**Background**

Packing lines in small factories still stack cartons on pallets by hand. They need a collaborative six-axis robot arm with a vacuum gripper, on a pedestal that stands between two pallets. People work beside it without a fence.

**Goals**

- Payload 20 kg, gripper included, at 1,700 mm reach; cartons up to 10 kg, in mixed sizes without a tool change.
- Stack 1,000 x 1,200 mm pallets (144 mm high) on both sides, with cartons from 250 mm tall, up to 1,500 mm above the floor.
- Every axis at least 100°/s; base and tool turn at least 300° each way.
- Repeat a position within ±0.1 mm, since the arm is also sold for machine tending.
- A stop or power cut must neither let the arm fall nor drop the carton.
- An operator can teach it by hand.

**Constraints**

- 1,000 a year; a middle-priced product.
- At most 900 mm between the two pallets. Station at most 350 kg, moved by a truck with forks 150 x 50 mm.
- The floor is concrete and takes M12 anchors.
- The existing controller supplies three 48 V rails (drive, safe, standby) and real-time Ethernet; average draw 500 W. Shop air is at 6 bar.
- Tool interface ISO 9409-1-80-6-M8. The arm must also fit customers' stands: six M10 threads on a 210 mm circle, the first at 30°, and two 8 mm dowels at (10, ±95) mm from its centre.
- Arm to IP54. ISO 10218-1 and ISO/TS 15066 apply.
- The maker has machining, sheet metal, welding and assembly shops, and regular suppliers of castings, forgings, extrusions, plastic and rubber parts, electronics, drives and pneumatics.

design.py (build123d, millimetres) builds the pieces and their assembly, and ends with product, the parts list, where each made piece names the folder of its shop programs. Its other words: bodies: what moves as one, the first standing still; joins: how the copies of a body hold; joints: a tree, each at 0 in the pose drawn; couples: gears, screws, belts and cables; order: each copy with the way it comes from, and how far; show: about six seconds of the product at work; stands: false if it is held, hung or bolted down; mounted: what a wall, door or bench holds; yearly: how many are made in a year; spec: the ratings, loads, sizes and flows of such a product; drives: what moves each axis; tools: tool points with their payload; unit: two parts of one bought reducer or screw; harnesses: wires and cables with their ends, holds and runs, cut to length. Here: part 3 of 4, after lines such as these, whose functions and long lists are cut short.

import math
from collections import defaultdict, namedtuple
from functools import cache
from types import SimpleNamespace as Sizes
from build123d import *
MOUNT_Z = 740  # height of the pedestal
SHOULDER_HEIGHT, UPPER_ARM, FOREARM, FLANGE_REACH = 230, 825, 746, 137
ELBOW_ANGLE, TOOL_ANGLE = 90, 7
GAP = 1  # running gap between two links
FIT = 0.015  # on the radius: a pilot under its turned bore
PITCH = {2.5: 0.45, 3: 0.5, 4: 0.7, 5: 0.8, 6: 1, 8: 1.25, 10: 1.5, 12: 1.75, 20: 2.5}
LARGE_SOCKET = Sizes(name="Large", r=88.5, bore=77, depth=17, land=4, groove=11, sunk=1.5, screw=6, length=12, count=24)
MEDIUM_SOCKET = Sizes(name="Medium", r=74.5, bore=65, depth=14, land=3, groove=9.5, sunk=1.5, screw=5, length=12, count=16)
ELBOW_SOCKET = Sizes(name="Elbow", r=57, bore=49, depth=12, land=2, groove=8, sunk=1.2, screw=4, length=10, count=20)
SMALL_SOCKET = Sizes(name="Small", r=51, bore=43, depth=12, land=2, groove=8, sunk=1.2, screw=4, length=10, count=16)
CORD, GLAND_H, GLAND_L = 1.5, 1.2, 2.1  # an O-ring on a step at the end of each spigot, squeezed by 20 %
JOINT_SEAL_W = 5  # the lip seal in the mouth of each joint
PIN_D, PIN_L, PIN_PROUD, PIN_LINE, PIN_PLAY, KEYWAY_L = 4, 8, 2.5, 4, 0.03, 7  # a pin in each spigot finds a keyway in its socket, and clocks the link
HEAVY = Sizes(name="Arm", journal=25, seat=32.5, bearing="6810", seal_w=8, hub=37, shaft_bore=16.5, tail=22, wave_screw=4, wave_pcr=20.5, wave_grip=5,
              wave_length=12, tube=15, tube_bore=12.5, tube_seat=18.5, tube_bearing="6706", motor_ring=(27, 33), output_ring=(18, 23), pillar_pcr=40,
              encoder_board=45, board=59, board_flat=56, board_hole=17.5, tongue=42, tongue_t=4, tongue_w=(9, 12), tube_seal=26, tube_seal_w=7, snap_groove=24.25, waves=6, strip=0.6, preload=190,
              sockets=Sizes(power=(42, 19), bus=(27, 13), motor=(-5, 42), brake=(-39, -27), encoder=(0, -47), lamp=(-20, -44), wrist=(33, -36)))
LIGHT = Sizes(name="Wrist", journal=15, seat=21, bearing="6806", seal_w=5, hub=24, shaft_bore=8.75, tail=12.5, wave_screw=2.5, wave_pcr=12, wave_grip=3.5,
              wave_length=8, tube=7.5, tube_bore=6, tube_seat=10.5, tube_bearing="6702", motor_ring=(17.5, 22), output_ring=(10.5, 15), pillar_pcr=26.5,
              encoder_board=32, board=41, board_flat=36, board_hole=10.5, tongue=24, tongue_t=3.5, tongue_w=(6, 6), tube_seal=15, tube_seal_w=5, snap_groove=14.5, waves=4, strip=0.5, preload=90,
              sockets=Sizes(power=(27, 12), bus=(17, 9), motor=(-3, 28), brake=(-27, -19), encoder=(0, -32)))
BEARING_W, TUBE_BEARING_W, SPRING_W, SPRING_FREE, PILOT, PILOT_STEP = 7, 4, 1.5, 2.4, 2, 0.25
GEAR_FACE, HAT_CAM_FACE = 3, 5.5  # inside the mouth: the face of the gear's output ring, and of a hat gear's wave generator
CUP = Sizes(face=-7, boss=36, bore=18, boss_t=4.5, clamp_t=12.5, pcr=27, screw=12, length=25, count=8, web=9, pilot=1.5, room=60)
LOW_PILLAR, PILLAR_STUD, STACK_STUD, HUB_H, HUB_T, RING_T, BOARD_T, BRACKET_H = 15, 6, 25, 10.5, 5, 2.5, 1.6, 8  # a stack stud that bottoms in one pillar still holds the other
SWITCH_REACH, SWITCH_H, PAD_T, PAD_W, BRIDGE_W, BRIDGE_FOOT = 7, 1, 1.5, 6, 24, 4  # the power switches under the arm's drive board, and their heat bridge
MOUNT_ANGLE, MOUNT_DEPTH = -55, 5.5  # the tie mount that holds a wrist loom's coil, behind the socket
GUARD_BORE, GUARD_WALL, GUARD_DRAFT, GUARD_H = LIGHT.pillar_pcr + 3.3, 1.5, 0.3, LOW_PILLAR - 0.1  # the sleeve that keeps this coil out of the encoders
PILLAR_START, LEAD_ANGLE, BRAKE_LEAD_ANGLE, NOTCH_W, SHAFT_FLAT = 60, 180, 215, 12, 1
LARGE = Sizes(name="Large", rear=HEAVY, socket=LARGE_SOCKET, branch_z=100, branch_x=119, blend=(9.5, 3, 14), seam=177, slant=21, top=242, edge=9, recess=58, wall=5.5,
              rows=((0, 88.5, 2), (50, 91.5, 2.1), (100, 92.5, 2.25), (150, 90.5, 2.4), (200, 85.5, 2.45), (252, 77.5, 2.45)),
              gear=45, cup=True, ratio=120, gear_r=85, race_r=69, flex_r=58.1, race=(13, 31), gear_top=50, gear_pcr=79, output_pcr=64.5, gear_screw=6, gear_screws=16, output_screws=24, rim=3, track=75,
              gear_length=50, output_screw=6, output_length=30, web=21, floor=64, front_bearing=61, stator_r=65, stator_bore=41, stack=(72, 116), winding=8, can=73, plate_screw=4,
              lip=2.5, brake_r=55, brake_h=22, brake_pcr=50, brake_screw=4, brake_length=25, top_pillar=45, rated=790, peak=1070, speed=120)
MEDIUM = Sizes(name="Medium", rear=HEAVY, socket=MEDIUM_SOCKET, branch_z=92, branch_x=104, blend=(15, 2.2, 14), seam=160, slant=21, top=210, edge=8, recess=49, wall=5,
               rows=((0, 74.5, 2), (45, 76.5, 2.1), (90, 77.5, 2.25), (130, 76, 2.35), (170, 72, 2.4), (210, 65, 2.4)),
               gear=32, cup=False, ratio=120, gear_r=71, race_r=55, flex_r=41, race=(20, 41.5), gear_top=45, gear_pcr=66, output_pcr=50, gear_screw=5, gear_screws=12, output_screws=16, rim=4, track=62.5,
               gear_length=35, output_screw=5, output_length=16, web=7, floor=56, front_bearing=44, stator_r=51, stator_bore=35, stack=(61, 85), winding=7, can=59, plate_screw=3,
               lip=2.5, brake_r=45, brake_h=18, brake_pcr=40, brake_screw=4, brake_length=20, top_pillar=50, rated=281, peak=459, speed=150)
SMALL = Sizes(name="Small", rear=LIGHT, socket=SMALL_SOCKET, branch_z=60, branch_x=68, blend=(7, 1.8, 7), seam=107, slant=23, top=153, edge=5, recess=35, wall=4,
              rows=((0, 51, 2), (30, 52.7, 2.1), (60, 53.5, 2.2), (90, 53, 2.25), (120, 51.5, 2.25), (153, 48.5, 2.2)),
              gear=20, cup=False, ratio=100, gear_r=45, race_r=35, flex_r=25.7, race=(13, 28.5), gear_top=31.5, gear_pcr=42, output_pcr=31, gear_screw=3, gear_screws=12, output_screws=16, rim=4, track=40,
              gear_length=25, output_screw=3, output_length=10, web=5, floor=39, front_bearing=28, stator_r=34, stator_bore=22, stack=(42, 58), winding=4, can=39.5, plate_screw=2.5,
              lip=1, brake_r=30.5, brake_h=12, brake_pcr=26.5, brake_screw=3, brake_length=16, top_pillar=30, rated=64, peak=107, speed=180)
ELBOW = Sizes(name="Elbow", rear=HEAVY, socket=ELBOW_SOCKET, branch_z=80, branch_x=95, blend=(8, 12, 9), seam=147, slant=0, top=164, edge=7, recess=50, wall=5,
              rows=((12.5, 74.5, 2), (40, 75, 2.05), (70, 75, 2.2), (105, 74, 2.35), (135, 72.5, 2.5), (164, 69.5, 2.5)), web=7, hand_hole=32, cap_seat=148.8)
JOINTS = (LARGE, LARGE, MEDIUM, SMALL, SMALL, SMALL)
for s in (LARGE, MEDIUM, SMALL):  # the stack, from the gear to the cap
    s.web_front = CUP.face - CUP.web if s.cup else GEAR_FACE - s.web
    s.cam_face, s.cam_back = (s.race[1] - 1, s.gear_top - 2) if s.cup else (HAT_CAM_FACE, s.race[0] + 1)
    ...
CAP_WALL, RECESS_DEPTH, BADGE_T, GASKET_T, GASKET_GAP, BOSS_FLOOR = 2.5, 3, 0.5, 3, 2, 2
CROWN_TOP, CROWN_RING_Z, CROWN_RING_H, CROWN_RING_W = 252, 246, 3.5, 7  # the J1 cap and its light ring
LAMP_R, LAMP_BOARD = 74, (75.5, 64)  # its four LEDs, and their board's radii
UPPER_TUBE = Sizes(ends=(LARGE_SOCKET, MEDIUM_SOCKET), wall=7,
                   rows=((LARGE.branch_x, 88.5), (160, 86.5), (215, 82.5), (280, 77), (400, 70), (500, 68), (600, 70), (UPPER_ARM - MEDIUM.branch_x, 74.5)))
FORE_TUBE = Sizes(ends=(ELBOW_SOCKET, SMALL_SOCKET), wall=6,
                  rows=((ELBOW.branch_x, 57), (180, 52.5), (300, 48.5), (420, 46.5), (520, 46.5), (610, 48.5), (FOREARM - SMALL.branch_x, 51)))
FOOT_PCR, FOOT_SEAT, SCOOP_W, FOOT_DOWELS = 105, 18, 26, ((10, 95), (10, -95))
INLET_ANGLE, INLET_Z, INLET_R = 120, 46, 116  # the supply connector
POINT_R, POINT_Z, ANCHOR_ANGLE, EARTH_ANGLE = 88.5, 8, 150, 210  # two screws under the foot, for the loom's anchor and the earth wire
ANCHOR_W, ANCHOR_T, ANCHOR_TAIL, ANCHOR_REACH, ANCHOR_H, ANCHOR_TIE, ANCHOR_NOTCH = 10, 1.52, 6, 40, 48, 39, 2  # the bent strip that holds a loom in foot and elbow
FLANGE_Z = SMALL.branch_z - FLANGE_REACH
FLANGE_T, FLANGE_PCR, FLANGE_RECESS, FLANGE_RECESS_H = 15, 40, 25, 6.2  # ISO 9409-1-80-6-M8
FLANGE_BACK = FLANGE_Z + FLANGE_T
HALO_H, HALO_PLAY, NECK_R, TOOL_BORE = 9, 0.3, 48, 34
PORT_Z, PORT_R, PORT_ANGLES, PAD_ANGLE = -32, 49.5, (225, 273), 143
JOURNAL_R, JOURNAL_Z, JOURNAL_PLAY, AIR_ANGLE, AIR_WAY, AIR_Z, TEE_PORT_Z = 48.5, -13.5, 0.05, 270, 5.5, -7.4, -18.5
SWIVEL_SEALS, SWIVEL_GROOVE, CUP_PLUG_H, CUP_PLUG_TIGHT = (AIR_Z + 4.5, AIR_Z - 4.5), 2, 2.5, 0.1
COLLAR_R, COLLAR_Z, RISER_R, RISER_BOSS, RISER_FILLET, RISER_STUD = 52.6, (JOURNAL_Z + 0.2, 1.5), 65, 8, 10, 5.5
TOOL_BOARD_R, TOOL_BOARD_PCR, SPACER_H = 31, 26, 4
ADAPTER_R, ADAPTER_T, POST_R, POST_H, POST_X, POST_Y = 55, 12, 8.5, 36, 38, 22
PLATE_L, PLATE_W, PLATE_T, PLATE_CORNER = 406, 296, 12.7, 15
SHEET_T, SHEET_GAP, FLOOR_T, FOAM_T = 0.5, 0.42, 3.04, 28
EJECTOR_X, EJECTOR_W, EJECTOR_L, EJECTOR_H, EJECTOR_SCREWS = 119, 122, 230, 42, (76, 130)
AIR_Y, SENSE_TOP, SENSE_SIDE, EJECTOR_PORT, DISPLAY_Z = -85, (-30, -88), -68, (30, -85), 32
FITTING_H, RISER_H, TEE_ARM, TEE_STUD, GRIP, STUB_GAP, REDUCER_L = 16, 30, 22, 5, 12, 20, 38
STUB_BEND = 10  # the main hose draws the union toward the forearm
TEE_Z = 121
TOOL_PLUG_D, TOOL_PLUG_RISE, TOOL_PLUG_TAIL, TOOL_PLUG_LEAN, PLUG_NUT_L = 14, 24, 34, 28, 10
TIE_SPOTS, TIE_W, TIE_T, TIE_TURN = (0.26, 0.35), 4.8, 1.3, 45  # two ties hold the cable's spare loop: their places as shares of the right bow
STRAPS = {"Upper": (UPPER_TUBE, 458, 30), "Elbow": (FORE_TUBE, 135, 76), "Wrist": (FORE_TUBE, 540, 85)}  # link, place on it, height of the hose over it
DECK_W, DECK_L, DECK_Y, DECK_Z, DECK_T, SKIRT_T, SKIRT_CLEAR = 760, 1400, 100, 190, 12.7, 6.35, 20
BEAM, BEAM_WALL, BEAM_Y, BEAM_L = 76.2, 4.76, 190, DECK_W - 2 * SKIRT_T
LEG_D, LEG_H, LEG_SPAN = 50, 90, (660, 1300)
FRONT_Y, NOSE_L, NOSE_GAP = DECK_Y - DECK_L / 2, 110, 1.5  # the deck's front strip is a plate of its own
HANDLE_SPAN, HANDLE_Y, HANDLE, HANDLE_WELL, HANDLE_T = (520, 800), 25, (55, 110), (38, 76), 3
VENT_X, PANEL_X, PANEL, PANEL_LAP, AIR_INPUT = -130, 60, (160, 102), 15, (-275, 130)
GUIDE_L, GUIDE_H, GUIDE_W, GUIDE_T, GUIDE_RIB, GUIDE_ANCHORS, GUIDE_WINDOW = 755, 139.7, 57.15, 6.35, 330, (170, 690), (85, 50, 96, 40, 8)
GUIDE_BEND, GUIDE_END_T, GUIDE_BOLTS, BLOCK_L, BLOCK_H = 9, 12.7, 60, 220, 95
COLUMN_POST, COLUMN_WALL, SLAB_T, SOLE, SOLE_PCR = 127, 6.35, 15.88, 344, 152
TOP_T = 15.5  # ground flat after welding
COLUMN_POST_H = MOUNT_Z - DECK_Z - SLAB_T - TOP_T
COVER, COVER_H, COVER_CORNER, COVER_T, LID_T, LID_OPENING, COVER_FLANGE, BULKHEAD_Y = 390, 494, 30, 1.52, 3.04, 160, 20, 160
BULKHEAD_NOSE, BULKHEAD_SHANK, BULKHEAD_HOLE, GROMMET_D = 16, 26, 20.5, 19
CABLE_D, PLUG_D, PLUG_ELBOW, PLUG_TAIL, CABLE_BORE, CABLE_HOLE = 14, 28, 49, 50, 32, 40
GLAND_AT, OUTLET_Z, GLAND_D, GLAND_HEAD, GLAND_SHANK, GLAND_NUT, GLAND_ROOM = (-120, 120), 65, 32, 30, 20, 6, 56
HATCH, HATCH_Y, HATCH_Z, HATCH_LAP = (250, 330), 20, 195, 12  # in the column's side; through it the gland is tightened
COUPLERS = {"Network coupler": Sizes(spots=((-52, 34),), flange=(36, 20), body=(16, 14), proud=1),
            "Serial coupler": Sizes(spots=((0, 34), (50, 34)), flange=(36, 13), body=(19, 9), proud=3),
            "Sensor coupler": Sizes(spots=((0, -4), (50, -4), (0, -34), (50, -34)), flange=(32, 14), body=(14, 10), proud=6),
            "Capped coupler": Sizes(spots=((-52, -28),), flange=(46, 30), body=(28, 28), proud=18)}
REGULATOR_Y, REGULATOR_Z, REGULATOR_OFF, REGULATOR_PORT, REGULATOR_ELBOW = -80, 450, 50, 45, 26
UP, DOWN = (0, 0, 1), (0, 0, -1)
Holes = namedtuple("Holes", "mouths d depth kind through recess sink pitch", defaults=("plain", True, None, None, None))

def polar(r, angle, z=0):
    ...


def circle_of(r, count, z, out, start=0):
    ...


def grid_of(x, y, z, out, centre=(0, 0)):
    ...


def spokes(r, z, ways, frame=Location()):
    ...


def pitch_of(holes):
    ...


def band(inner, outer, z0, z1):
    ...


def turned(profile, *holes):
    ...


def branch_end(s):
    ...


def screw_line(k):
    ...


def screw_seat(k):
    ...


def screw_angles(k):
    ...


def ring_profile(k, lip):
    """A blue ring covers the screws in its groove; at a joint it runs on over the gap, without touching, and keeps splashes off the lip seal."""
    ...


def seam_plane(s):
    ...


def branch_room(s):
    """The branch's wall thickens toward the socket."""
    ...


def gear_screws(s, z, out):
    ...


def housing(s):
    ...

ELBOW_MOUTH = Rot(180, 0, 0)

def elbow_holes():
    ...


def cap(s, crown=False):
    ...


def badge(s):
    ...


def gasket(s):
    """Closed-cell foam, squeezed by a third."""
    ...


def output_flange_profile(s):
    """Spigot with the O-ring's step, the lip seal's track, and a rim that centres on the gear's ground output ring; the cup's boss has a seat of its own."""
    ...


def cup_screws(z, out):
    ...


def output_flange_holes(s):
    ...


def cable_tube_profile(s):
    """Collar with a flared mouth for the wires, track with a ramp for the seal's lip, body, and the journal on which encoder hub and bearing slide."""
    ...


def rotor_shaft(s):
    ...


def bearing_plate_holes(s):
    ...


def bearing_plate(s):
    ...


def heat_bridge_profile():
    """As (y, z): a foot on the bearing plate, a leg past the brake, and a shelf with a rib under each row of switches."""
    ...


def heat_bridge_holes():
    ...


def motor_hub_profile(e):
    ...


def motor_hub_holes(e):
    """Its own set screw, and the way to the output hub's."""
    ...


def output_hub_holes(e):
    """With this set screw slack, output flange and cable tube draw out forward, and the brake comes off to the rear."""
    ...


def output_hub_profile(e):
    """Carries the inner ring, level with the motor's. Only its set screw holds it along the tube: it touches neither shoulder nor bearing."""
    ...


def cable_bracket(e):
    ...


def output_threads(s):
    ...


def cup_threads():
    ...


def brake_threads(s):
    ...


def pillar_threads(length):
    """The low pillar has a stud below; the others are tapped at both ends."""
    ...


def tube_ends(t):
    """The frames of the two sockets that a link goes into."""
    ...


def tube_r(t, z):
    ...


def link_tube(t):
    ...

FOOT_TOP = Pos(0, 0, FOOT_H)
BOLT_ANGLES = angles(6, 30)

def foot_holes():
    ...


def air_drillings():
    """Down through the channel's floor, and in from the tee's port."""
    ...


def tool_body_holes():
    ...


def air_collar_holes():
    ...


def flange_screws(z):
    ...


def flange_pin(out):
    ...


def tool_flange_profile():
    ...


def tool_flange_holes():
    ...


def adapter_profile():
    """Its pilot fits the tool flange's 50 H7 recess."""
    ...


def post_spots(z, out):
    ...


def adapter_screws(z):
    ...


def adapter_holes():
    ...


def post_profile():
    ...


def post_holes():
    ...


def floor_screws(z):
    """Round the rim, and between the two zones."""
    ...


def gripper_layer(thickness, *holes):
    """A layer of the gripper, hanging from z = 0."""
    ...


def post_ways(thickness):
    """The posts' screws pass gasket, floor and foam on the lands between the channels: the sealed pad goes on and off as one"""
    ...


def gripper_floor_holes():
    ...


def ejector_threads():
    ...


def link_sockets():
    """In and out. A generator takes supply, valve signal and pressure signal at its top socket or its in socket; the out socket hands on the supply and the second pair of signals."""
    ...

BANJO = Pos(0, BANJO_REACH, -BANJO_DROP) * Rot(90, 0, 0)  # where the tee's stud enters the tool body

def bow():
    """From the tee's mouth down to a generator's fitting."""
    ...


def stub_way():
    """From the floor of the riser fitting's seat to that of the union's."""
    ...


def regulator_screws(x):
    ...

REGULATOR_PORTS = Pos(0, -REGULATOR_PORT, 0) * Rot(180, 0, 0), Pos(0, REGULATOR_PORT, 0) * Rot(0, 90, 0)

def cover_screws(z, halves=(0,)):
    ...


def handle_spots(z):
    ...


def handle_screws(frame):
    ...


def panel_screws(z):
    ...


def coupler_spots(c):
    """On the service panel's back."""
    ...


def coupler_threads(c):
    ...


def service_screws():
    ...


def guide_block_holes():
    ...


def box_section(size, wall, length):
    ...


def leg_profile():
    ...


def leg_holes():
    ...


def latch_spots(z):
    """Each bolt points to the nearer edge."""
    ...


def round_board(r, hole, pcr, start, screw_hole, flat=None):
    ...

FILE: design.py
def make_large_cable_tube():
    return turned(cable_tube_profile(LARGE))


def make_large_rotor_shaft():
    return rotor_shaft(LARGE)


def make_large_bearing_plate():
    return bearing_plate(LARGE)


def make_large_joint_ring():
    return turned(ring_profile(LARGE_SOCKET, lip=True))


def make_medium_housing():
    return housing(MEDIUM)


def make_medium_output_flange():
    return turned(output_flange_profile(MEDIUM), *output_flange_holes(MEDIUM))


def make_medium_cable_tube():
    return turned(cable_tube_profile(MEDIUM))


def make_medium_rotor_shaft():
    return rotor_shaft(MEDIUM)


def make_medium_bearing_plate():
    return bearing_plate(MEDIUM)


def make_medium_joint_ring():
    return turned(ring_profile(MEDIUM_SOCKET, lip=True))


def make_small_housing():
    return housing(SMALL)


def make_small_output_flange():
    return turned(output_flange_profile(SMALL), *output_flange_holes(SMALL))


def make_small_cable_tube():
    return turned(cable_tube_profile(SMALL))


def make_small_rotor_shaft():
    return rotor_shaft(SMALL)


def make_small_bearing_plate():
    return bearing_plate(SMALL)


def make_small_joint_ring():
    return turned(ring_profile(SMALL_SOCKET, lip=True))


def make_large_cap():
    return cap(LARGE)


def make_large_badge():
    return badge(LARGE)


def make_large_gasket():
    return gasket(LARGE)


def make_large_seam_ring():
    return turned(ring_profile(LARGE_SOCKET, lip=False))


def make_medium_cap():
    return cap(MEDIUM)


def make_medium_badge():
    return badge(MEDIUM)


def make_medium_gasket():
    return gasket(MEDIUM)


def make_medium_seam_ring():
    return turned(ring_profile(MEDIUM_SOCKET, lip=False))


def make_small_cap():
    return cap(SMALL)


def make_small_badge():
    return badge(SMALL)


def make_small_gasket():
    return gasket(SMALL)


def make_small_seam_ring():
    return turned(ring_profile(SMALL_SOCKET, lip=False))


def make_elbow_cap():
    return cap(ELBOW)


def make_elbow_badge():
    return badge(ELBOW)


def make_elbow_gasket():
    return gasket(ELBOW)


def make_elbow_seam_ring():
    return turned(ring_profile(ELBOW_SOCKET, lip=False))


def make_arm_motor_hub():
    return turned(motor_hub_profile(HEAVY), *motor_hub_holes(HEAVY))


def make_arm_output_hub():
    return turned(output_hub_profile(HEAVY), output_hub_holes(HEAVY))


def make_arm_cable_bracket():
    return cable_bracket(HEAVY)


def make_arm_encoder_board():
    return round_board(HEAVY.encoder_board, HEAVY.tube + 2, HEAVY.pillar_pcr, PILLAR_START, 3.2)


def make_arm_drive_board():
    return round_board(HEAVY.board, HEAVY.board_hole, HEAVY.pillar_pcr, PILLAR_START, 3.2, HEAVY.board_flat)


def make_wrist_motor_hub():
    return turned(motor_hub_profile(LIGHT), *motor_hub_holes(LIGHT))


def make_wrist_output_hub():
    return turned(output_hub_profile(LIGHT), output_hub_holes(LIGHT))


def make_wrist_cable_bracket():
    return cable_bracket(LIGHT)


def make_wrist_encoder_board():
    return round_board(LIGHT.encoder_board, LIGHT.tube + 2, LIGHT.pillar_pcr, PILLAR_START, 3.2)


def make_wrist_drive_board():
    return round_board(LIGHT.board, LIGHT.board_hole, LIGHT.pillar_pcr, PILLAR_START, 3.2, LIGHT.board_flat)


def make_tool_board():
    return round_board(TOOL_BOARD_R, 0, TOOL_BOARD_PCR, 30, 2.7)


def make_lamp_board():
    return turned(band(*LAMP_BOARD[::-1], 0, BOARD_T))


def make_crown_cap():
    return cap(LARGE, crown=True)


def make_upper_arm():
    return link_tube(UPPER_TUBE)


def make_forearm():
    return link_tube(FORE_TUBE)


def make_tool_flange():
    return turned(tool_flange_profile(), *tool_flange_holes())


def make_adapter():
    return turned(adapter_profile(), *adapter_holes())


def make_gripper_post():
    return turned(post_profile(), *post_holes())

def make_gripper_floor():
    return gripper_layer(FLOOR_T, *gripper_floor_holes(), post_ways(FLOOR_T))


def make_beam():
    return box_section(BEAM, BEAM_WALL, BEAM_L)


def make_column_post():
    return box_section(COLUMN_POST, COLUMN_WALL, COLUMN_POST_H)


def make_leg():
    return turned(leg_profile(), leg_holes())


# ================================================================ where everything stands
def next_joint(s):
    return branch_end(s) * Pos(0, 0, GAP)


def link_frame(s):
    return Plane((0, 0, s.branch_z), x_dir=UP, z_dir=(1, 0, 0)).location


MOUNT = Pos(0, 0, MOUNT_Z)
J1 = MOUNT * FOOT_TOP * Pos(0, 0, GAP)
J2 = J1 * next_joint(LARGE)
J3 = J2 * Pos(UPPER_ARM, 0, LARGE.branch_z - MEDIUM.branch_z) * Rot(0, 0, 180)
BEND = J3 * Rot(0, 0, ELBOW_ANGLE) * Rot(0, 180, 0) * Pos(0, 0, GAP)
J4 = BEND * Pos(FOREARM, 0, ELBOW.branch_z - SMALL.branch_z) * Rot(0, 0, 180)
J5 = J4 * next_joint(SMALL).inverse()
J6 = J5 * Rot(0, 0, 90) * next_joint(SMALL).inverse()
TOOL = J6 * Rot(0, 0, TOOL_ANGLE - 90)
GRIPPER = TOOL * Pos(0, 0, FLANGE_Z - ADAPTER_T - POST_H)
UPPER, FORE = J2 * link_frame(LARGE), BEND * link_frame(ELBOW)
FRAMES = (J1, J2, J3, J4, J5, J6)
OUTPUTS = (J1, J2, BEND * ELBOW_MOUTH * Pos(0, 0, GAP), J4, J6 * next_joint(SMALL), TOOL)  # each output flange, with its pin at its socket's keyway
FOOT_ANCHOR = MOUNT * Pos(polar(POINT_R, ANCHOR_ANGLE, POINT_Z))
ELBOW_ANCHOR = BEND * Plane(elbow_holes()[1].mouths[0].origin, x_dir=(0, -1, 0), z_dir=DOWN).location
LINKS = ("base", "shoulder", "upper arm", "forearm", "wrist 1", "wrist 2", "tool")
EJECTORS = [GRIPPER * Pos(x, 0, 0) for x in (-EJECTOR_X, EJECTOR_X)]
TEE = GRIPPER * Pos(0, AIR_Y, TEE_Z)
TIES = [TEE * Plane(bow() @ share, x_dir=(0, 1, 0), z_dir=bow() % share).location * Rot(0, 0, -TIE_TURN) for share in TIE_SPOTS]
COLLAR = TOOL * Rot(0, 0, AIR_ANGLE)
RISER = COLLAR * Pos(RISER_R, 0, COLLAR_Z[1])
STUB = RISER * Pos(0, 0, RISER_H)
UNION = STUB * Pos(stub_way() @ 1) * Rot(STUB_BEND, 0, 0) * Pos(0, 0, REDUCER_L / 2 - GRIP)
PORTS = [TOOL * p.location for p in spokes(PORT_R, PORT_Z, PORT_ANGLES)]
TOOL_PLUG, GRIPPER_PLUG = PORTS[1] * Pos(0, 0, 5) * Rot(0, 0, TOOL_PLUG_LEAN - 90), EJECTORS[1] * Pos(*EJECTOR_PORT, EJECTOR_H) * Rot(0, 0, 150)
ELBOWS = [(e * Pos(*SENSE_TOP, EJECTOR_H) * Rot(0, 0, 170), e * Pos(SENSE_SIDE, 0, 0) * Rot(0, 0, -90)) for e in EJECTORS]
INLET = MOUNT * spokes(INLET_R, INLET_Z, [INLET_ANGLE])[0].location
LID_Z = DECK_Z + LID_T + COVER_H
AIR_INLET = Pos(0, BULKHEAD_Y, LID_Z + LID_T)
CABLE_GROMMET = Pos(polar(INLET_R + PLUG_ELBOW, INLET_ANGLE, LID_Z))
GLANDS = Pos(*GLAND_AT, DECK_Z), Pos(GLAND_AT[0], FRONT_Y + DECK_L, OUTLET_Z) * Rot(-90, 0, 0)
DOOR = Pos(COVER / 2, HATCH_Y, DECK_Z + LID_T + HATCH_Z) * Plane.YZ.location
LINK_IN, LINK_OUT = ([e * socket.location for e in EJECTORS] for socket in link_sockets())
REGULATOR = Pos(-COVER / 2 - REGULATOR_OFF, REGULATOR_Y, REGULATOR_Z)
SKIRT_UNION, DECK_UNION = Pos(AIR_INPUT[0], FRONT_Y, AIR_INPUT[1]) * Rot(90, 0, 0), REGULATOR * Pos(0, -REGULATOR_PORT, DECK_Z - REGULATOR_Z)
HOLDERS = {name: frame * Pos(0, 0, STRAPS[name][1]) * Rot(0, 0, turn_by) for name, frame, turn_by in (("Upper", UPPER, 180), ("Elbow", FORE, -104), ("Wrist", FORE, -113))}

PLACES, BODIES, PIECES, JOINS = defaultdict(list), {link: [] for link in LINKS}, {}, []
GREY, WHITE, BLUE, BLACK = "#a9adb4 paint", "#ecedee paint", "#1d2f8f rubber", "#1c1c1f paint"


def at(frame, *point):
    return [round(v, 3) for v in (frame * Pos(*point)).position]


def way(frame, *direction):
    return [round(v, 5) for v in (frame * Pos(*direction)).position - frame.position]


def place(piece, body, *frames):
    """Sets copies of a piece on a body, and gives their names."""
    names = [f"{piece}-{len(PLACES[piece]) + k + 1}" for k in range(len(frames))]
    PLACES[piece] += frames
    BODIES.setdefault(body, []).extend(names)
    return names


def copies(piece, shape):
    return [frame * shape for frame in PLACES[piece]]


def join(first, second, how):
    JOINS.extend([a, b, how] for a in first for b in second)


def put(names, frame=Location(), side=1, travel=300):
    """A step of the assembly: the copies come along the frame's axis."""
    return {"put": names, "from": way(frame, 0, 0, side), "travel": travel}


def screws(d, length, body, frame, seats):
    """The step that sets a pattern of cap screws: class 12.9, with a locking patch."""
    frames = [frame * seat.location for seat in seats]
    PIECES[f"Screw M{d}x{length}"] = {"bought": f"ISO4762 M{d}x{length}"}
    return put(place(f"Screw M{d}x{length}", body, *frames), frames[0], travel=length + 25)


def couple(k, body, frame, ring):
    """The steps that close a coupling: its radial screws, then the ring stretched over them."""
    steps = [screws(k.screw, k.length, body, frame, [seat]) for seat in spokes(screw_seat(k), -screw_line(k), screw_angles(k))]
    return steps + [{"put": place(f"{k.name} {ring} ring", body, frame), "in_place": "opened"}]


def dress_spigot(spigot, k, body, frame):
    """The steps that press the pin into a spigot and slip its greased O-ring on; frame is that of its socket."""
    seat = spokes(k.bore + PIN_PROUD - PIN_L, -PIN_LINE, [0], frame)[0].location
    pin = place("Clocking pin", body, seat)
    join(pin, spigot, "press")
    return [put(pin, seat, travel=20), put(place(f"{k.name} spigot seal", body, frame * Pos(0, 0, GLAND_L - CORD / 2 - k.depth)), frame, -1, 20)]


def link(piece, body, t, frame):
    tube = place(piece, body, frame)
    return [{"group": piece, "steps": [{"put": tube}, *(step for k, end in zip(t.ends, tube_ends(t)) for step in dress_spigot(tube, k, body, frame * end))]}, put([f"@{piece}"], frame)]


def loom_anchor(body, frame):
    return [put(place("Loom anchor", body, frame), frame, -1, 80), screws(4, 10, body, frame, [Plane((0, 0, -ANCHOR_T), z_dir=DOWN)])]


def heat_bridge(body, frame):
    (x, y), z = HEAVY.sockets.motor, max(z for _, z in heat_bridge_profile())
    bridge, pads = place("Heat bridge", body, frame), place("Gap pad", body, *(frame * Pos(x, y + side * SWITCH_REACH, z) for side in (-1, 1)))
    join(pads, bridge, "glue")
    return [put(bridge, frame), screws(4, 10, body, frame, heat_bridge_holes().mouths), put(pads, frame)]


def coil_mount(s):
    """A tie mount's place on the flaring wall of a wrist's branch."""
    (wide, far), (narrow, near) = branch_room(s)[2:4]
    slope = (wide - narrow) / (near - far)
    return branch_end(s) * Rot(0, 0, MOUNT_ANGLE) * Pos(narrow + MOUNT_DEPTH * slope, 0, near - MOUNT_DEPTH) * Rot(0, -math.degrees(math.atan(slope)), 0) * Pos(-TOOL_BORE, 0, 0)


def air_swivel(body, case):
    """The steps that bond the collar on the mouth of J6, and those that dress the tool body for it. The greased O-rings centre the collar while the bond sets."""
    collar, spots = place("Air collar", "wrist 2", COLLAR), (COLLAR * air_collar_holes()[1].mouths[0].location, TOOL * air_drillings()[0].mouths[0].location)
    outer, inner = (place("Cup plug", link, spot) for link, spot in zip(LINKS[-2:], spots))
    join(collar, case, "glue")
    join(outer, collar, "press")
    join(inner, body, "press")
    seals = place("Swivel seal", "tool", *(TOOL * Pos(0, 0, z) for z in SWIVEL_SEALS))
    dressed = [{"put": collar}, put(outer, spots[0], travel=20), put(place("Riser fitting", "wrist 2", RISER), RISER, travel=20)]
    return [{"group": "air collar", "steps": dressed}, put(["@air collar"], TOOL, -1)], [put(inner, TOOL, travel=20), *(put([seal], TOOL, travel=30) for seal in seals[::-1])]


def joint(n):
    """Joint n, built aside. J1 and J2 turn with their housings; the others turn their flanges."""
    s, frame, fast = JOINTS[n - 1], FRAMES[n - 1], f"J{n} rotor"
    e = s.rear
    fixed, out = (LINKS[n], LINKS[n - 1]) if n <= 2 else (LINKS[n - 1], LINKS[n])
    output = OUTPUTS[n - 1]

    def own(piece, body, z=0, size=s):
        return place(f"{size.name} {piece}", body, (output if body == out else frame) * Pos(0, 0, z))

    def bearing(z):
        return own("rotor bearing inner", fast, z, e) + own("rotor bearing outer", fixed, z, e)

    def pillars(piece, z):
        return place(piece, fixed, *(frame * spot.location for spot in circle_of(e.pillar_pcr, 3, z, UP, PILLAR_START)))

    case, seal, coils, plate = own("housing", fixed), own("shaft seal", fixed, s.hub_front, e), own("motor stator", fixed), own("bearing plate", fixed)
    shaft, magnets, front, rear = own("rotor shaft", fast), own("motor rotor", fast), bearing(s.front_bearing), bearing(s.rear_bearing)
    cam, flex, spline = own("wave generator", fast), own("flexspline", out if s.cup else fixed), own("circular spline", fixed if s.cup else out)
    rollers, outer_seal = own("crossed roller inner", out) + own("crossed roller outer", fixed), own("joint seal", fixed, 0.5)
    flange, tube = place("Tool body", out, output) if out == "tool" else own("output flange", out), own("cable tube", out)
    collar, dressed = air_swivel(flange, case) if out == "tool" else ([], dress_spigot(flange, s.socket, out, output * Pos(0, 0, -GAP)))
    motor_hub, motor_ring = own("motor hub", fast, s.hub_z, e), own("motor encoder ring", fast, s.hub_z + HUB_H, e)
    inner_seal = own("tube seal", fast, s.cam_face, e)
    shaft_ring, bore_ring = own("shaft snap ring", fast, s.snap_z + 0.05, e), own("bore snap ring", fixed, s.snap_z + 0.05, e)
    output_hub, output_ring = place(f"{e.name} output hub", out, frame * Pos(0, 0, s.hub_z)), own("output encoder ring", out, s.hub_z + HUB_H, e)
    steady = own("tube bearing inner", out, s.bracket_z, e) + own("tube bearing outer", fixed, s.bracket_z, e)
    grub = frame * spokes(e.tail - SHAFT_FLAT + 8, s.hub_z + HUB_T / 2, [0])[0].location
    short_grub = frame * spokes(e.tube - FIT + 6, s.hub_z + HUB_H - HUB_T / 2, [180])[0].location
    for pair in ((coils, case), (magnets, shaft), (flange, tube), (motor_ring, motor_hub), (output_ring, output_hub)):
        join(*pair, "glue")
    for pair in ((seal + outer_seal, case), (inner_seal, cam), (front[:1] + rear[:1], shaft)):
        join(*pair, "press")
    for pair in ((shaft_ring, shaft), (bore_ring, case)):  # with the two shoulders they take the wave generator's thrust both ways
        join(*pair, "snap")
    # A hat gear goes in whole. A cup would hide the wave generator's screws, so it follows on the output flange.
    gear = cam + spline + rollers + ([] if s.cup else flex)
    cup = [put(flex, frame), screws(CUP.screw, CUP.length, out, output, cup_screws(s.web_front, DOWN))] if s.cup else []
    mount = place("Tie mount", fixed, frame * coil_mount(s)) if n >= 5 else []
    join(mount, case, "glue")
    guard = [put(place("Encoder guard", fixed, frame * Pos(0, 0, s.brake_top + GUARD_H) * Rot(180, 0, 0)), frame)] if mount else []
    steps = [
        {"put": case}, *({"put": [copy], "path": [way(frame * coil_mount(s), -15, 0, 0), way(frame, 60, 0, 0)]} for copy in mount), put(coils, frame),
        {"group": fast, "steps": [{"put": shaft}, put(magnets, frame), put(rear, frame)]}, put([f"@{fast}"], frame),
        put(front, frame, -1), put(shaft_ring, frame, -1), put(bore_ring, frame, -1),
        put(seal, frame, -1), put(own("wave spring", fixed, s.rear_bearing + BEARING_W, e), frame), put(plate, frame),
        screws(s.plate_screw, 12 if s is SMALL else 16, fixed, frame, bearing_plate_holes(s)[0].mouths),
        put(gear, frame, -1), screws(s.gear_screw, s.gear_length, fixed, frame, gear_screws(s, s.race[0], DOWN)),
        screws(e.wave_screw, e.wave_length, fast, frame, circle_of(e.wave_pcr, 4, s.shaft_front - e.wave_grip, DOWN, 45)),
        put(inner_seal + outer_seal, frame, -1), *collar, {"group": flange[0], "steps": [{"put": flange}, *dressed, *cup]},
        put([f"@{flange[0]}"], frame, -1), screws(s.output_screw, s.output_length, out, output, circle_of(s.output_pcr, s.output_screws, GEAR_FACE - s.web, DOWN)), put(tube, frame, -1),
        put(own("brake", fixed) + own("brake disc", fast), frame),
        screws(s.brake_screw, s.brake_length, fixed, frame, circle_of(s.brake_pcr, 3, s.brake_top - s.brake_screw, UP)),
        # A gauge on the brake's face sets each hub, for 0.5 between its ring and its reader.
        put(motor_hub, frame), put(place("Set screw", fast, grub), grub, travel=12), put(motor_ring, frame),
        {"group": output_hub[0], "steps": [{"put": output_hub}, put(output_ring, frame), put(place("Short set screw", out, short_grub), short_grub, travel=12)]},
        put([f"@{output_hub[0]}"], frame),
        put(pillars(f"Pillar {LOW_PILLAR}", s.brake_top), frame), put(pillars("Stack stud", s.bracket_z + (BRACKET_H + STACK_STUD) / 2), frame),
        *guard, put(own("encoder board", fixed, s.encoder_z, e), frame), put(steady, frame),
        put(bracket := own("cable bracket", fixed, s.bracket_z, e), frame), *(heat_bridge(fixed, frame) if s is LARGE else []),
        put(board := own("drive board", fixed, s.board_z, e), frame), put(last := pillars(f"Pillar {s.top_pillar}", s.board_z + BOARD_T), frame)]
    return Sizes(name=f"J{n}", size=s, frame=frame, fixed=fixed, motor=coils + magnets, mesh=cam + spline, group={"group": f"J{n}", "steps": steps},
                 board=board[0], bracket=bracket[0], brake=case[0].replace("housing", "brake"), last=last[0], mount=mount)


def close_cap(s, body, frame, piece, top=None):
    lid, cover = place(piece, body, frame), place(f"{s.name} badge", body, frame * Pos(0, 0, (top or s.top) - RECESS_DEPTH))
    seal = place(f"{s.name} gasket", body, frame * seam_plane(s).offset(GASKET_GAP - GASKET_T).location)
    join(cover + seal, lid, "glue")  # both are self-adhesive; the badge peels off for the screws
    parts = [{"put": lid}, put(seal, frame, -1, 30)]
    if top:
        lamp, ring = place("Lamp board", body, frame * Pos(0, 0, CROWN_RING_Z - CAP_WALL - BOARD_T)), place("Crown light ring", body, frame)
        join(lamp + ring, lid, "glue")
        parts += [put(lamp, frame, -1), put(ring, frame, travel=30)]
    return [{"group": lid[0], "steps": parts}, put([f"@{lid[0]}"], frame, travel=120),
            screws(3, 8, body, frame, circle_of(s.rear.pillar_pcr, 3, s.cap_seat + BOSS_FLOOR, UP, PILLAR_START)), put(cover, frame, travel=30)]


def bulkhead(frame, wall, travel):
    return [put(place("Air inlet", "base", frame), frame), put(place("Bulkhead nut", "base", frame * Pos(0, 0, -wall - 10)), frame, -1, travel)]


def cable_gland(frame, wall):
    return [put(place("Cable gland", "base", frame), frame), put(place("Gland nut", "base", frame * Pos(0, 0, -wall - GLAND_NUT)), frame, -1, 60)]


def guide(piece, hand, skirt):
    """The step that welds a guide's block to the frame, and those that build the guide and bolt it on."""
    face = Plane((hand * (DECK_W / 2 + SLAB_T), FRONT_Y + GUIDE_W, GUIDE_H / 2), x_dir=(0, 0, hand), z_dir=(hand, 0, 0)).location
    root = face * Pos(0, 0, GUIDE_END_T)
    block, end, channel = place("Guide block", "base", face * Pos(0, 0, -SLAB_T)), place("Guide end", "base", face), place(piece, "base", root)
    ribs = place("Guide rib", "base", *(root * Pos(0, 0, z) for z in (GUIDE_RIB, GUIDE_L - GUIDE_T)))
    join(block, [skirt], "weld")
    join(end + ribs, channel, "weld")
    seats = [mouth.offset(-SLAB_T) for mouth in guide_block_holes().mouths]
    return put(block, face), [{"group": piece, "steps": [{"put": channel}, put(ribs, root * Rot(-90, 0, 0)), put(end, root, -1)]}, put([f"@{piece}"], root),
                              put(place("Washer M12", "base", *(root * seat.location for seat in seats)), root * Rot(-90, 0, 0), travel=60),
                              screws(12, 30, "base", root * Pos(0, 0, 2.5), seats) | {"path": [way(root, 0, 0, 40), way(root, 0, 60, 0)]}]


def service_panel(frame):
    couplers = [put(place(name, "base", *(frame * spot for spot in coupler_spots(c))), frame, -1, 40) for name, c in COUPLERS.items()]
    return {"group": "panel", "steps": [{"put": place("Service panel", "base", frame)}, *couplers, screws(3, 8, "base", frame, service_screws())]}


def hatch():
    door, latches = place("Hatch", "base", DOOR), place("Slide latch", "base", *(DOOR * spot for spot in latch_spots(COVER_T)))
    join(latches, door, "snap")
    join(latches[1:3], ["Column shell-1"], "snap")
    join(latches[::3], ["Front shell-1"], "snap")
    return [{"group": "hatch", "steps": [{"put": door}, put(latches, DOOR, travel=30)]}, put(["@hatch"], DOOR, travel=60)]


def pedestal():
    under = DECK_Z - DECK_T
    deck, nose = place("Deck", "base", Pos(0, 0, under)), place("Deck nose", "base", Pos(0, FRONT_Y, under))
    front, back = (Pos(0, DECK_Y, SKIRT_CLEAR) * Rot(0, 0, a) * Pos(0, SKIRT_T - DECK_L / 2, 0) * Rot(90, 0, 0) for a in (0, 180))
    ends = place("Front skirt", "base", front) + place("End skirt", "base", back)
    sides = place("Side skirt", "base", *(Pos(0, DECK_Y, SKIRT_CLEAR) * Rot(0, 0, a) * Pos(0, SKIRT_T - DECK_W / 2, 0) * Rot(90, 0, 0) for a in (90, 270)))
    beams = place("Beam", "base", *(Pos(-BEAM_L / 2, y, under - BEAM / 2) * Rot(0, 90, 0) for y in (-BEAM_Y, BEAM_Y)))
    corners = [spot.location for spot in grid_of(*LEG_SPAN, 0, UP, (0, DECK_Y))]
    legs = place("Leg", "base", *(c * Pos(0, 0, under - LEG_H) for c in corners))
    feet, nuts = place("Levelling foot", "base", *corners), place("Lock nut", "base", *(c * Pos(0, 0, under - LEG_H - 18) for c in corners))
    sole, post = place("Sole plate", "base", Pos(0, 0, DECK_Z)), place("Column post", "base", Pos(0, 0, DECK_Z + SLAB_T))
    top, dowels = place("Top plate", "base", MOUNT * Pos(0, 0, -TOP_T)), place("Dowel", "base", *(MOUNT * Pos(x, y, -8) for x, y in FOOT_DOWELS))
    blocks, guides = zip(guide("Right pallet guide", 1, sides[0]), guide("Left pallet guide", -1, sides[1]))
    join(ends[1:] + sides + beams + legs[2:], deck, "weld")
    join(ends[:1] + sides + legs[:2], nose, "weld")
    join(ends + beams, sides, "weld")
    join(sole + top, post, "weld")
    join(dowels, top, "press")
    steps = [{"put": deck}, *(put(names, side=-1) for names in (beams, sides)), put(nose), put(legs, side=-1), put(ends, side=-1), *blocks,
             *bulkhead(SKIRT_UNION, SKIRT_T, 40), *bulkhead(DECK_UNION, DECK_T, 200),
             *cable_gland(GLANDS[0], DECK_T), *cable_gland(GLANDS[1], SKIRT_T),
             service_panel(front), put(["@panel"], side=-1) | {"path": [way(front, 0, 0, -30), [0, 0, -300]]}, screws(4, 10, "base", front, panel_screws(-LID_T)),
             put(place("Flush handle", "base", *handle_spots(DECK_Z))),
             put(place("Handle screw", "base", *(seat.location for spot in handle_spots(DECK_Z + HANDLE_T) for seat in handle_screws(spot))))]
    for k, (foot, lock) in enumerate(zip(feet, nuts), 1):
        steps += [{"group": f"foot {k}", "steps": [{"put": [foot]}, put([lock])]}, put([f"@foot {k}"], side=-1)]
    steps += [{"group": "column", "steps": [{"put": sole}, put(post), put(top)]}, put(["@column"]),
              screws(12, 30, "base", Pos(0, 0, DECK_Z), circle_of(SOLE_PCR, 8, SLAB_T, UP, 22.5))]
    for lid_name, shell_name, half in (("Rear lid", "Column shell", Location()), ("Front lid", "Front shell", Rot(0, 0, 180))):
        rim, shell = place("Column flange", "base", half * Pos(0, 0, DECK_Z)), place(shell_name, "base", half * Pos(0, 0, DECK_Z + LID_T))
        lid = place(lid_name, "base", half * Pos(0, 0, LID_Z))
        join(rim + lid, shell, "weld")
        parts = [{"put": rim}, put(shell), put(lid)]
        if lid_name == "Rear lid":
            ring = place("Cable grommet", "base", CABLE_GROMMET)
            join(ring, lid, "snap")
            parts += [*bulkhead(AIR_INLET, LID_T, 600), put(ring, side=-1, travel=30)]
        else:
            wall = REGULATOR * REGULATOR_PORTS[1] * Pos(0, 0, REGULATOR_OFF)
            ring = place("Grommet", "base", wall)
            join(ring, shell, "snap")
            parts += [put(ring, wall, -1, 30), put(place("Filter regulator", "base", REGULATOR), wall, -1), screws(6, 12, "base", REGULATOR, regulator_screws(REGULATOR_OFF - 2)),
                      put(place("Nut M6", "base", *(REGULATOR * seat.location for seat in regulator_screws(REGULATOR_OFF + COVER_T + 5.2))), wall, travel=30)]
        steps += [{"group": lid_name, "steps": parts}, put([f"@{lid_name}"], half * Rot(-90, 0, 0)), screws(6, 12, "base", half * Pos(0, 0, DECK_Z), cover_screws(LID_T))]
    return [*steps, *guides[0], *guides[1], put(dowels)]


def tool_end():
    body, pad = ["Tool body-1"], place("Button pad", "tool", TOOL * Pos(0, 0, PORT_Z) * Rot(0, 0, PAD_ANGLE))
    flange, dowel = place("Tool flange", "tool", TOOL), place("Dowel", "tool", TOOL * Pos(polar(FLANGE_PCR, 90, FLANGE_Z - 8)))
    windows = [TOOL * mouth.location for mouth in tool_body_holes()[-1].mouths]
    pipes, mount = place("Light pipe", "tool", *windows), place("Tie mount", "tool", TOOL * Pos(0, 0, PORT_Z) * Rot(0, 0, 90))
    join(pad + pipes + mount, body, "glue")
    pin = place("Clocking pin", "tool", TOOL * flange_pin(UP).offset(-PIN_L / 2).location)
    join(dowel + pin, flange, "press")
    spots = circle_of(TOOL_BOARD_PCR, 3, FLANGE_BACK, UP, 30)
    return [*(put(place("Tool socket", "tool", port), port, travel=30) for port in PORTS), put(pad, TOOL * Rot(0, 0, PAD_ANGLE) * Rot(0, 90, 0), travel=30),
            *(put([pipe], window, travel=20) for pipe, window in zip(pipes, windows)), put(mount, TOOL, -1),
            put(place("Tool light ring", "tool", TOOL * Pos(0, 0, FLANGE_BACK)), TOOL, -1),
            {"group": "tool flange", "steps": [{"put": flange}, put(place("Spacer", "tool", *(TOOL * spot.location for spot in spots))),
                                               put(place("Tool board", "tool", TOOL * Pos(0, 0, FLANGE_BACK + SPACER_H))),
                                               screws(2.5, 10, "tool", TOOL * Pos(0, 0, SPACER_H + BOARD_T), spots), put(dowel, side=-1), put(pin)]},
            put(["@tool flange"], TOOL, -1), screws(5, 16, "tool", TOOL, flange_screws(FLANGE_Z + 8))]


def gripper():
    face = TOOL * Pos(0, 0, FLANGE_Z)
    floor_z = -PLATE_T - SHEET_GAP
    floor, foam = place("Gripper floor", "tool", GRIPPER * Pos(0, 0, floor_z)), place("Foam pad", "tool", GRIPPER * Pos(0, 0, floor_z - FLOOR_T))
    join(foam, floor, "glue")
    fronts = [e * Pos(0, -EJECTOR_L / 2, DISPLAY_Z) * Rot(90, 0, 0) for e in EJECTORS]
    units = list(zip(place("Vacuum generator", "tool", *EJECTORS), place("Pressure switch", "tool", *fronts), place("Display", "tool", *fronts)))
    for generator, switch, display in units:
        join([generator, display], [switch], "press")  # they come clipped together
    inlets = place("Inlet fitting", "tool", *(e * Pos(0, AIR_Y, EJECTOR_H) for e in EJECTORS))
    tee, branches = place("Tee", "tool", TEE), place("Branch hose", "tool", TEE * Rot(0, 0, 180), TEE)
    stub, union = place("Stub hose", "wrist 2", STUB), place("Reducing union", "wrist 2", UNION)
    plug, ties = place("Tool plug", "tool", TOOL_PLUG) + place("Plug nut", "tool", TOOL_PLUG), place("Cable tie", "tool", *TIES)
    join(ties, branches[1:], "tie")
    chained, idle = (LINK_IN[0], LINK_OUT[1]), (LINK_OUT[0], LINK_IN[1], EJECTORS[0] * Pos(*EJECTOR_PORT, EJECTOR_H), PORTS[0] * Pos(0, 0, 5))
    stoppers = place("Link plug", "tool", *chained) + place("Blanking cap", "tool", *idle)
    for stopper, socket in zip(stoppers, (*(f"Vacuum generator-{k}" for k in (1, 2, 1, 2, 1)), "Tool socket-1")):
        join([stopper], [socket], "press")
    for hoses, fitting in ((branches, tee), (stub, ["Riser fitting-1"]), (branches[:1], inlets[:1]), (branches[1:], inlets[1:]), (stub, union)):
        join(hoses, fitting, "press")  # the fitting's toothed collet and O-ring grip the hose
    return [{"group": "adapter", "steps": [{"put": place("Adapter", "tool", face)},
                                           put(place("Gripper post", "tool", *(GRIPPER * spot.location for spot in post_spots(0, UP))), side=-1),
                                           screws(6, 16, "tool", face, post_spots(-7, UP))]},
            put(["@adapter"], side=-1), screws(8, 12, "tool", face, adapter_screws(8 - ADAPTER_T)),
            put(tee, TEE * BANJO, travel=30), put(branches[:1], TEE * Rot(0, -90, 0)), put(branches[1:], TEE * Rot(0, 90, 0)),
            {"group": "plate", "steps": [{"put": place("Gripper plate", "tool", GRIPPER)}, put(place("Sensing elbow", "tool", *(side for _, side in ELBOWS))),
                                         put(place("Port seal", "tool", *(e * Pos(0, 0, 0.78) for e in EJECTORS))), *(put(list(unit)) for unit in units),
                                         *(screws(5, 40, "tool", e, grid_of(*EJECTOR_SCREWS, EJECTOR_H - 12, UP)) for e in EJECTORS),
                                         put(inlets), put(place("Sensing elbow", "tool", *(top for top, _ in ELBOWS))),
                                         put(place("Floor gasket", "tool", GRIPPER * Pos(0, 0, -PLATE_T)), side=-1), put(floor, side=-1),
                                         put(place("Floor screw", "tool", *(GRIPPER * spot.location for spot in floor_screws(floor_z - FLOOR_T))), side=-1), put(foam, side=-1)]},
            put(["@plate"], side=-1), screws(6, 16, "tool", GRIPPER, post_spots(7 - PLATE_T, DOWN)) | {"travel": 80},
            put(stub), put(union, UNION), put(plug, TOOL_PLUG, travel=8), put(place("Gripper plug", "tool", GRIPPER_PLUG)), {"put": ties, "in_place": "tied"},
            *(put([stopper], frame, travel=8) for stopper, frame in zip(stoppers, chained + idle))]


def hose_holders():
    steps = []
    for name, frame in HOLDERS.items():
        body, tube = ("upper arm", "Upper arm-1") if STRAPS[name][0] is UPPER_TUBE else ("forearm", "Forearm-1")
        belt = place(f"{name} strap", body, frame)
        join(belt, [tube], "tie")  # drawn tight through its buckle, and closed by hook and loop
        steps += [{"put": belt, "in_place": "tied"}, put(place(f"{name} hose holder", body, frame), frame * Rot(0, 90, 0), travel=40)]
    return steps


DRIVES = [joint(n) for n in range(1, 7)]
ORDER = [
    *pedestal(),
    {"group": "foot", "steps": [{"put": place("Foot", "base", MOUNT)}, put(place("Supply socket", "base", INLET), INLET),
                                *loom_anchor("base", FOOT_ANCHOR), screws(4, 10, "base", MOUNT * Pos(0, 0, POINT_Z - 1), foot_holes()[-1].mouths[1:])]},
    put(["@foot"]), screws(10, 30, "base", MOUNT, circle_of(FOOT_PCR, 6, FOOT_SEAT, UP, BOLT_ANGLES[0])), put(place("Supply plug", "base", INLET), INLET, travel=20), *hatch(),
    DRIVES[0].group, put(["@J1"], J1), *couple(LARGE_SOCKET, "base", MOUNT * FOOT_TOP, "joint"),
    DRIVES[1].group, put(["@J2"], J2), *couple(LARGE_SOCKET, "shoulder", J1 * branch_end(LARGE), "joint"),
    *link("Upper arm", "upper arm", UPPER_TUBE, UPPER), *couple(LARGE_SOCKET, "upper arm", J2 * branch_end(LARGE), "seam"),
    DRIVES[2].group, put(["@J3"], UPPER), *couple(MEDIUM_SOCKET, "upper arm", J3 * branch_end(MEDIUM), "seam"),
    put(place("Elbow bend", "forearm", BEND), BEND), *couple(MEDIUM_SOCKET, "forearm", BEND * ELBOW_MOUTH, "joint"), *loom_anchor("forearm", ELBOW_ANCHOR),
    *link("Forearm", "forearm", FORE_TUBE, FORE), *couple(ELBOW_SOCKET, "forearm", BEND * branch_end(ELBOW), "seam"),
    DRIVES[3].group, put(["@J4"], FORE), *couple(SMALL_SOCKET, "forearm", J4 * branch_end(SMALL), "seam"),
    DRIVES[4].group, put(["@J5"], J4, -1), *couple(SMALL_SOCKET, "wrist 1", J5 * branch_end(SMALL), "joint"),
    DRIVES[5].group, put(["@J6"], J5, -1), *couple(SMALL_SOCKET, "wrist 2", J6 * branch_end(SMALL), "joint"),
    *tool_end(),
    *close_cap(LARGE, "shoulder", J1, "Crown cap", CROWN_TOP),
    *close_cap(LARGE, "upper arm", J2, "Large cap"), *close_cap(MEDIUM, "upper arm", J3, "Medium cap"), *close_cap(ELBOW, "forearm", BEND, "Elbow cap"),
    *(step for j in DRIVES[3:] for step in close_cap(SMALL, j.fixed, j.frame, "Small cap")),
    *gripper(), *hose_holders()]
JOINS += [["Tool plug-1", "Tool socket-2", "press"], ["Gripper plug-1", "Vacuum generator-2", "press"]]  # an M8 coupling nut holds each plug


# ================================================================ list of pieces
def threads(*sets):
    return [{"male": False, "d": h.d, "pitch": pitch_of(h), "from": at(m.location, 0, 0, -h.recess[1] if h.recess else 0), "to": at(m.location, 0, 0, -h.depth)}
            for h in sets for m in h.mouths]

def stud(d, length, pitch=None):
    return [{"male": True, "d": d, "pitch": pitch or PITCH[d], "from": [0, 0, 0], "to": [0, 0, -length]}]


def made(material, finish, *names):
    PIECES.update({name: {"folder": name.lower().replace(" ", "_"), "material": material, "finish": finish} for name in names})


def bought(name, sold_as, material, finish, grams, **more):
    PIECES[name] = {"bought": sold_as, "material": material, "finish": finish, "grams": grams, **more}


made("aluminium A356", GREY, "Foot", "Large housing", "Medium housing", "Upper arm")
made("aluminium A356", WHITE, "Elbow bend", "Forearm", "Small housing")
made("ABS", "#f2f2f2 plastic", "Crown cap", "Large cap", "Medium cap", "Elbow cap")
made("ABS", "#9a9fa6 plastic", "Small cap")
made("PC", "#f2f2f2 plastic", "Large badge", "Medium badge", "Elbow badge")
made("PC", "#9a9fa6 plastic", "Small badge")
made("PA6-GF30", "black plastic", "Encoder guard")
made("PC", "#e3ecea plastic", "Crown light ring", "Tool light ring")
made("foam", "#c8cacd foam", "Large gasket", "Medium gasket", "Elbow gasket", "Small gasket")
made("rubber NBR", "#c8cacd rubber", "Floor gasket")
made("aluminium 6063-T6", "aluminium", "Heat bridge")
made("rubber NBR", BLUE, *(f"{s.name} {kind} ring" for s in (LARGE, MEDIUM, SMALL) for kind in ("joint", "seam")))
made("rubber NBR", "#e4e5e6 rubber", "Elbow seam ring")
made("aluminium 6061-T6", "#1d2f8f anodised aluminium", "Air collar")
made("aluminium 6061-T6", "aluminium", "Tool body", "Tool flange", "Gripper plate", "Gripper floor")
made("aluminium 6061-T6", "#1c66b4 anodised aluminium", "Adapter")
made("aluminium 6061-T6", "black anodised aluminium", "Gripper post")
made("foam", "#17191b foam", "Foam pad")
made("FR4", "green", "Tool board", "Lamp board")
made("mild steel S235", BLACK, "Deck", "Side skirt", "End skirt", "Beam", "Leg", "Deck nose", "Front skirt", "Service panel")
made("mild steel S235", BLACK, "Left pallet guide", "Right pallet guide", "Guide rib", "Guide end", "Guide block")
made("stainless steel 304", "stainless steel", "Loom anchor")
made("mild steel S235", GREY, "Sole plate", "Column post", "Top plate", "Column shell", "Front shell", "Column flange", "Front lid", "Rear lid", "Hatch")
for s, gear_grams, motor_nm, motor_grams, brake_nm, brake_grams in ((LARGE, 5300, 9.5, (2850, 660), 10, 1250), (MEDIUM, 3100, 3.3, (1050, 270), 4, 620), (SMALL, 810, 0.9, (310, 70), 1, 180)):
    made("aluminium 7075-T6", "aluminium", f"{s.name} output flange")
    made("aluminium 6061-T6", "aluminium", f"{s.name} bearing plate")
    made("steel C45", "blackened steel", f"{s.name} rotor shaft")
    made("steel C45", "chrome", f"{s.name} cable tube")
    shares = (0.19, 0.09, 0.31, 0.13, 0.18) if s.cup else (0.17, 0.09, 0.2, 0.24, 0.3)
    for part, share in zip(("wave generator", "flexspline", "circular spline", "crossed roller inner", "crossed roller outer"), shares):
        bought(f"{s.name} {part}", f"strain wave reducer size {s.gear}, {s.ratio}:1, hollow {'cup' if s.cup else 'hat'} type with sealed crossed roller bearing and face O-rings", "steel", "steel",
               round(share * gear_grams))
    PIECES[f"{s.name} {'crossed roller inner' if s.cup else 'circular spline'}"]["threads"] = threads(output_threads(s))
    if s.cup:
        PIECES[f"{s.name} flexspline"]["threads"] = threads(cup_threads())
    bought(f"{s.name} joint seal", f"lip seal {2 * s.track:g} x {2 * s.gear_r} x {JOINT_SEAL_W}, NBR, with garter spring, greased", "rubber NBR", "black rubber", round(s.track ** 2 / 140))
    motor, brake = f"frameless motor {2 * s.stator_r} mm, 48 V, {motor_nm} N m", f"spring-applied disc brake 48 V, {brake_nm} N m"
    bought(f"{s.name} motor stator", motor, "steel", "copper", motor_grams[0])
    bought(f"{s.name} motor rotor", motor, "steel", "nickel", motor_grams[1])
    bought(f"{s.name} brake", brake, "steel", "blackened steel", round(0.88 * brake_grams), threads=threads(brake_threads(s)))
    bought(f"{s.name} brake disc", brake, "steel", "steel", round(0.12 * brake_grams))
for e, grams in ((HEAVY, (26, 4, 14, 9, 2, 4.2, 5.2)), (LIGHT, (12, 2, 4, 4, 1.1, 2.6, 3.2))):
    made("aluminium 6061-T6", "aluminium", f"{e.name} motor hub", f"{e.name} output hub")
    made("PA6-GF30", "black plastic", f"{e.name} cable bracket")
    made("FR4", "green", f"{e.name} encoder board", f"{e.name} drive board")
    for ring in ("inner", "outer"):
        bought(f"{e.name} rotor bearing {ring}", f"ball bearing {e.bearing}-2Z, {2 * e.journal} x {2 * e.seat:g} x {BEARING_W}", "steel", "steel", grams[0])
        bought(f"{e.name} tube bearing {ring}", f"ball bearing {e.tube_bearing}-2Z, {2 * e.tube:g} x {2 * e.tube_seat:g} x {TUBE_BEARING_W}", "steel", "steel", grams[1])
    bought(f"{e.name} shaft seal", f"lip seal {2 * e.journal} x {2 * e.seat:g} x {e.seal_w}, NBR", "rubber NBR", "black rubber", grams[2])
    bought(f"{e.name} tube seal", f"lip seal {2 * e.tube + 2:g} x {2 * e.tube_seal} x {e.tube_seal_w}, NBR", "rubber NBR", "black rubber", grams[2])
    bought(f"{e.name} wave spring", f"wave spring washer for a {2 * e.seat:g} mm seat, {e.waves} waves, {e.strip} thick, {SPRING_FREE} high when free, {e.preload} N at {SPRING_W}",
           "spring steel", "blackened steel", grams[4], flexible=True)
    bought(f"{e.name} shaft snap ring", f"circlip SW {2 * e.journal}, without lugs", "spring steel", "blackened steel", grams[5], flexible=True)
    bought(f"{e.name} bore snap ring", f"circlip SB {2 * e.seat:g}, without lugs", "spring steel", "blackened steel", grams[6], flexible=True)
    for ring, radii in (("motor", e.motor_ring), ("output", e.output_ring)):
        bought(f"{e.name} {ring} encoder ring", f"two-track magnet ring {2 * radii[0]:g} x {2 * radii[1]:g}", "ferrite", "dark grey", grams[3])
for k in (LARGE_SOCKET, MEDIUM_SOCKET, ELBOW_SOCKET, SMALL_SOCKET):
    PIECES[f"{k.name} spigot seal"] = {"bought": f"ORING {2 * k.bore - 4}x{CORD}"}
PIECES["Swivel seal"] = {"bought": f"ORING {2 * JOURNAL_R - 4:g}x{CORD}"}
bought(f"Pillar {LOW_PILLAR}", f"hexagon spacer M3 x {LOW_PILLAR}, male-female", "brass", "brass", 3, threads=stud(3, PILLAR_STUD) + threads(pillar_threads(LOW_PILLAR)))
for length in (LARGE.top_pillar, MEDIUM.top_pillar, SMALL.top_pillar):
    bought(f"Pillar {length}", f"hexagon spacer M3 x {length}, female-female", "brass", "brass", round(length / 5), threads=threads(pillar_threads(length)))
for name in STRAPS:
    holder = f"hose holder {STRAPS[name][2]} high with hook-and-loop strap for a {round(2 * tube_r(*STRAPS[name][:2]))} mm link"
    bought(f"{name} strap", holder, "fabric", "black fabric", 12)
    bought(f"{name} hose holder", holder, "PA6", "black plastic", 14)
COUPLING = {"d": 23, "pitch": 1, "from": [0, 0, 26], "to": [0, 0, 14]}
bought("Supply socket", "M23 hybrid panel socket, 3 power and 9 signal contacts, 30 A", "brass", "nickel", 70, threads=[*stud(20, 14, 1.5), {"male": True, **COUPLING}])
bought("Supply plug", "M23 hybrid angled plug, 3 power and 9 signal contacts, 30 A", "brass", "nickel", 150, threads=[{"male": False, **COUPLING}])
bought("Cable gland", f"split cable gland M{GLAND_D}x1.5 with a long thread, for a {CABLE_D} mm cable", "PA6", "black plastic", 30, threads=stud(GLAND_D, GLAND_SHANK, 1.5))
bought("Gland nut", f"lock nut M{GLAND_D}x1.5", "PA6", "black plastic", 5, threads=threads(Holes([Plane.XY.offset(GLAND_NUT)], GLAND_D, GLAND_NUT, pitch=1.5)))
bought("Cable grommet", f"grommet for a {CABLE_HOLE} mm hole in 3 mm sheet", "rubber EPDM", "black rubber", 7)
bought("Slide latch", "snap-in flush slide latch with a sprung bolt", "ABS", "#b4b8be plastic", 10)
for name, sold_as, colour, grams in (("Network coupler", "RJ45", "black", 10), ("Serial coupler", "D-sub 9", "black", 10), ("Sensor coupler", "3-pole pluggable terminal", "#e8791c", 6),
                                     ("Capped coupler", "round 7-pole, with screw cap", "#2f5fd0", 22)):
    bought(name, f"panel feed-through, {sold_as}", "PA6", f"{colour} plastic", grams, threads=threads(coupler_threads(COUPLERS[name])))
bought("Tool socket", "M8 panel socket, 8 poles, with leads", "brass", "nickel", 9, threads=stud(10, 9, 0.75))
bought("Tool plug", "M8 angled plug, 8 poles, male", "PVC", "#2f8fe0 plastic", 10)
bought("Plug nut", "M8 angled plug, 8 poles, male", "brass", "nickel", 4)
bought("Cable tie", f"cable tie {TIE_W} wide", "PA6", "white plastic", 0.4, flexible=True)
bought("Cup plug", f"cup plug for a {AIR_WAY} mm drilling", "brass", "nickel", 0.2)
bought("Gripper plug", "M8 angled plug, 8 poles, female", "PVC", "#b9b4a4 plastic", 8)
bought("Link plug", "M8 push-in angled plug, 4 poles", "PVC", "black plastic", 6)
bought("Blanking cap", "push-in sealing cap for an M8 socket", "PA6", "#6d7076 plastic", 0.3)
bought("Button pad", "self-adhesive silicone keypad, 3 keys, with leads", "silicone", "#8d9096 rubber", 5)
bought("Gap pad", "self-adhesive insulating thermal pad, 1.5 thick, 6 W/mK", "silicone", "#8fa3b8 rubber", 0.6)
bought("Light pipe", "light pipe for a 5 mm hole, 12.7 long", "PC", "clear", 0.3)
bought("Tie mount", "self-adhesive cable tie mount, 9.5 square", "PA6", "white plastic", 0.3)
bought("Spacer", "nylon spacer 2.7 x 5 x 4", "PA6", "white plastic", 0.1)
GENERATOR = "multi-stage vacuum generator, 6 bar, with normally open 24 V valve, non-return valve, digital pressure switch and M8 chaining sockets"
bought("Vacuum generator", GENERATOR, "aluminium", "#101114 paint", 950, threads=threads(*ejector_threads()))
bought("Pressure switch", GENERATOR, "ABS", "#c9cacc plastic", 20)
bought("Display", GENERATOR, "PC", "#4a1018 plastic", 1)
bought("Inlet fitting", "push-in fitting M12x1.5 for 10 mm hose", "brass", "nickel", 24, threads=stud(12, 8, 1.5))
bought("Sensing elbow", "push-in elbow M5 for 4 mm hose", "brass", "#dcdcdc plastic", 5, threads=stud(5, 5))
bought("Riser fitting", "push-in fitting M10x1 for 10 mm hose", "PBT-GF30", "#e2e2e0 plastic", 16, threads=stud(10, RISER_STUD, 1))
bought("Tee", "push-in banjo tee for 10 mm hose, on a long brass stud M8x1", "PBT-GF30", "#e2e2e0 plastic", 32,
       threads=[{"male": True, "d": 8, "pitch": 1, "from": at(BANJO, 0, 0, 0), "to": at(BANJO, 0, 0, -TEE_STUD)}])
bought("Reducing union", "push-in rotary union, 12 to 10 mm", "PBT-GF30", "#e2e2e0 plastic", 40)
bought("Air inlet", "push-in bulkhead union M20x1.5 for 12 mm hose", "brass", "nickel", 50, threads=stud(20, BULKHEAD_SHANK, 1.5))
bought("Filter regulator", "filter regulator G3/8, set to 6 bar, with gauge, bracket and two push-in elbows for 12 mm hose", "aluminium", "#d5d7da paint", 520)
bought("Grommet", f"grommet for a {GROMMET_D} mm hole in 1.5 mm sheet", "rubber EPDM", "black rubber", 2)
bought("Flush handle", f"flush pull handle {HANDLE[1]} x {HANDLE[0]}", "stainless steel 304", "stainless steel", 160)
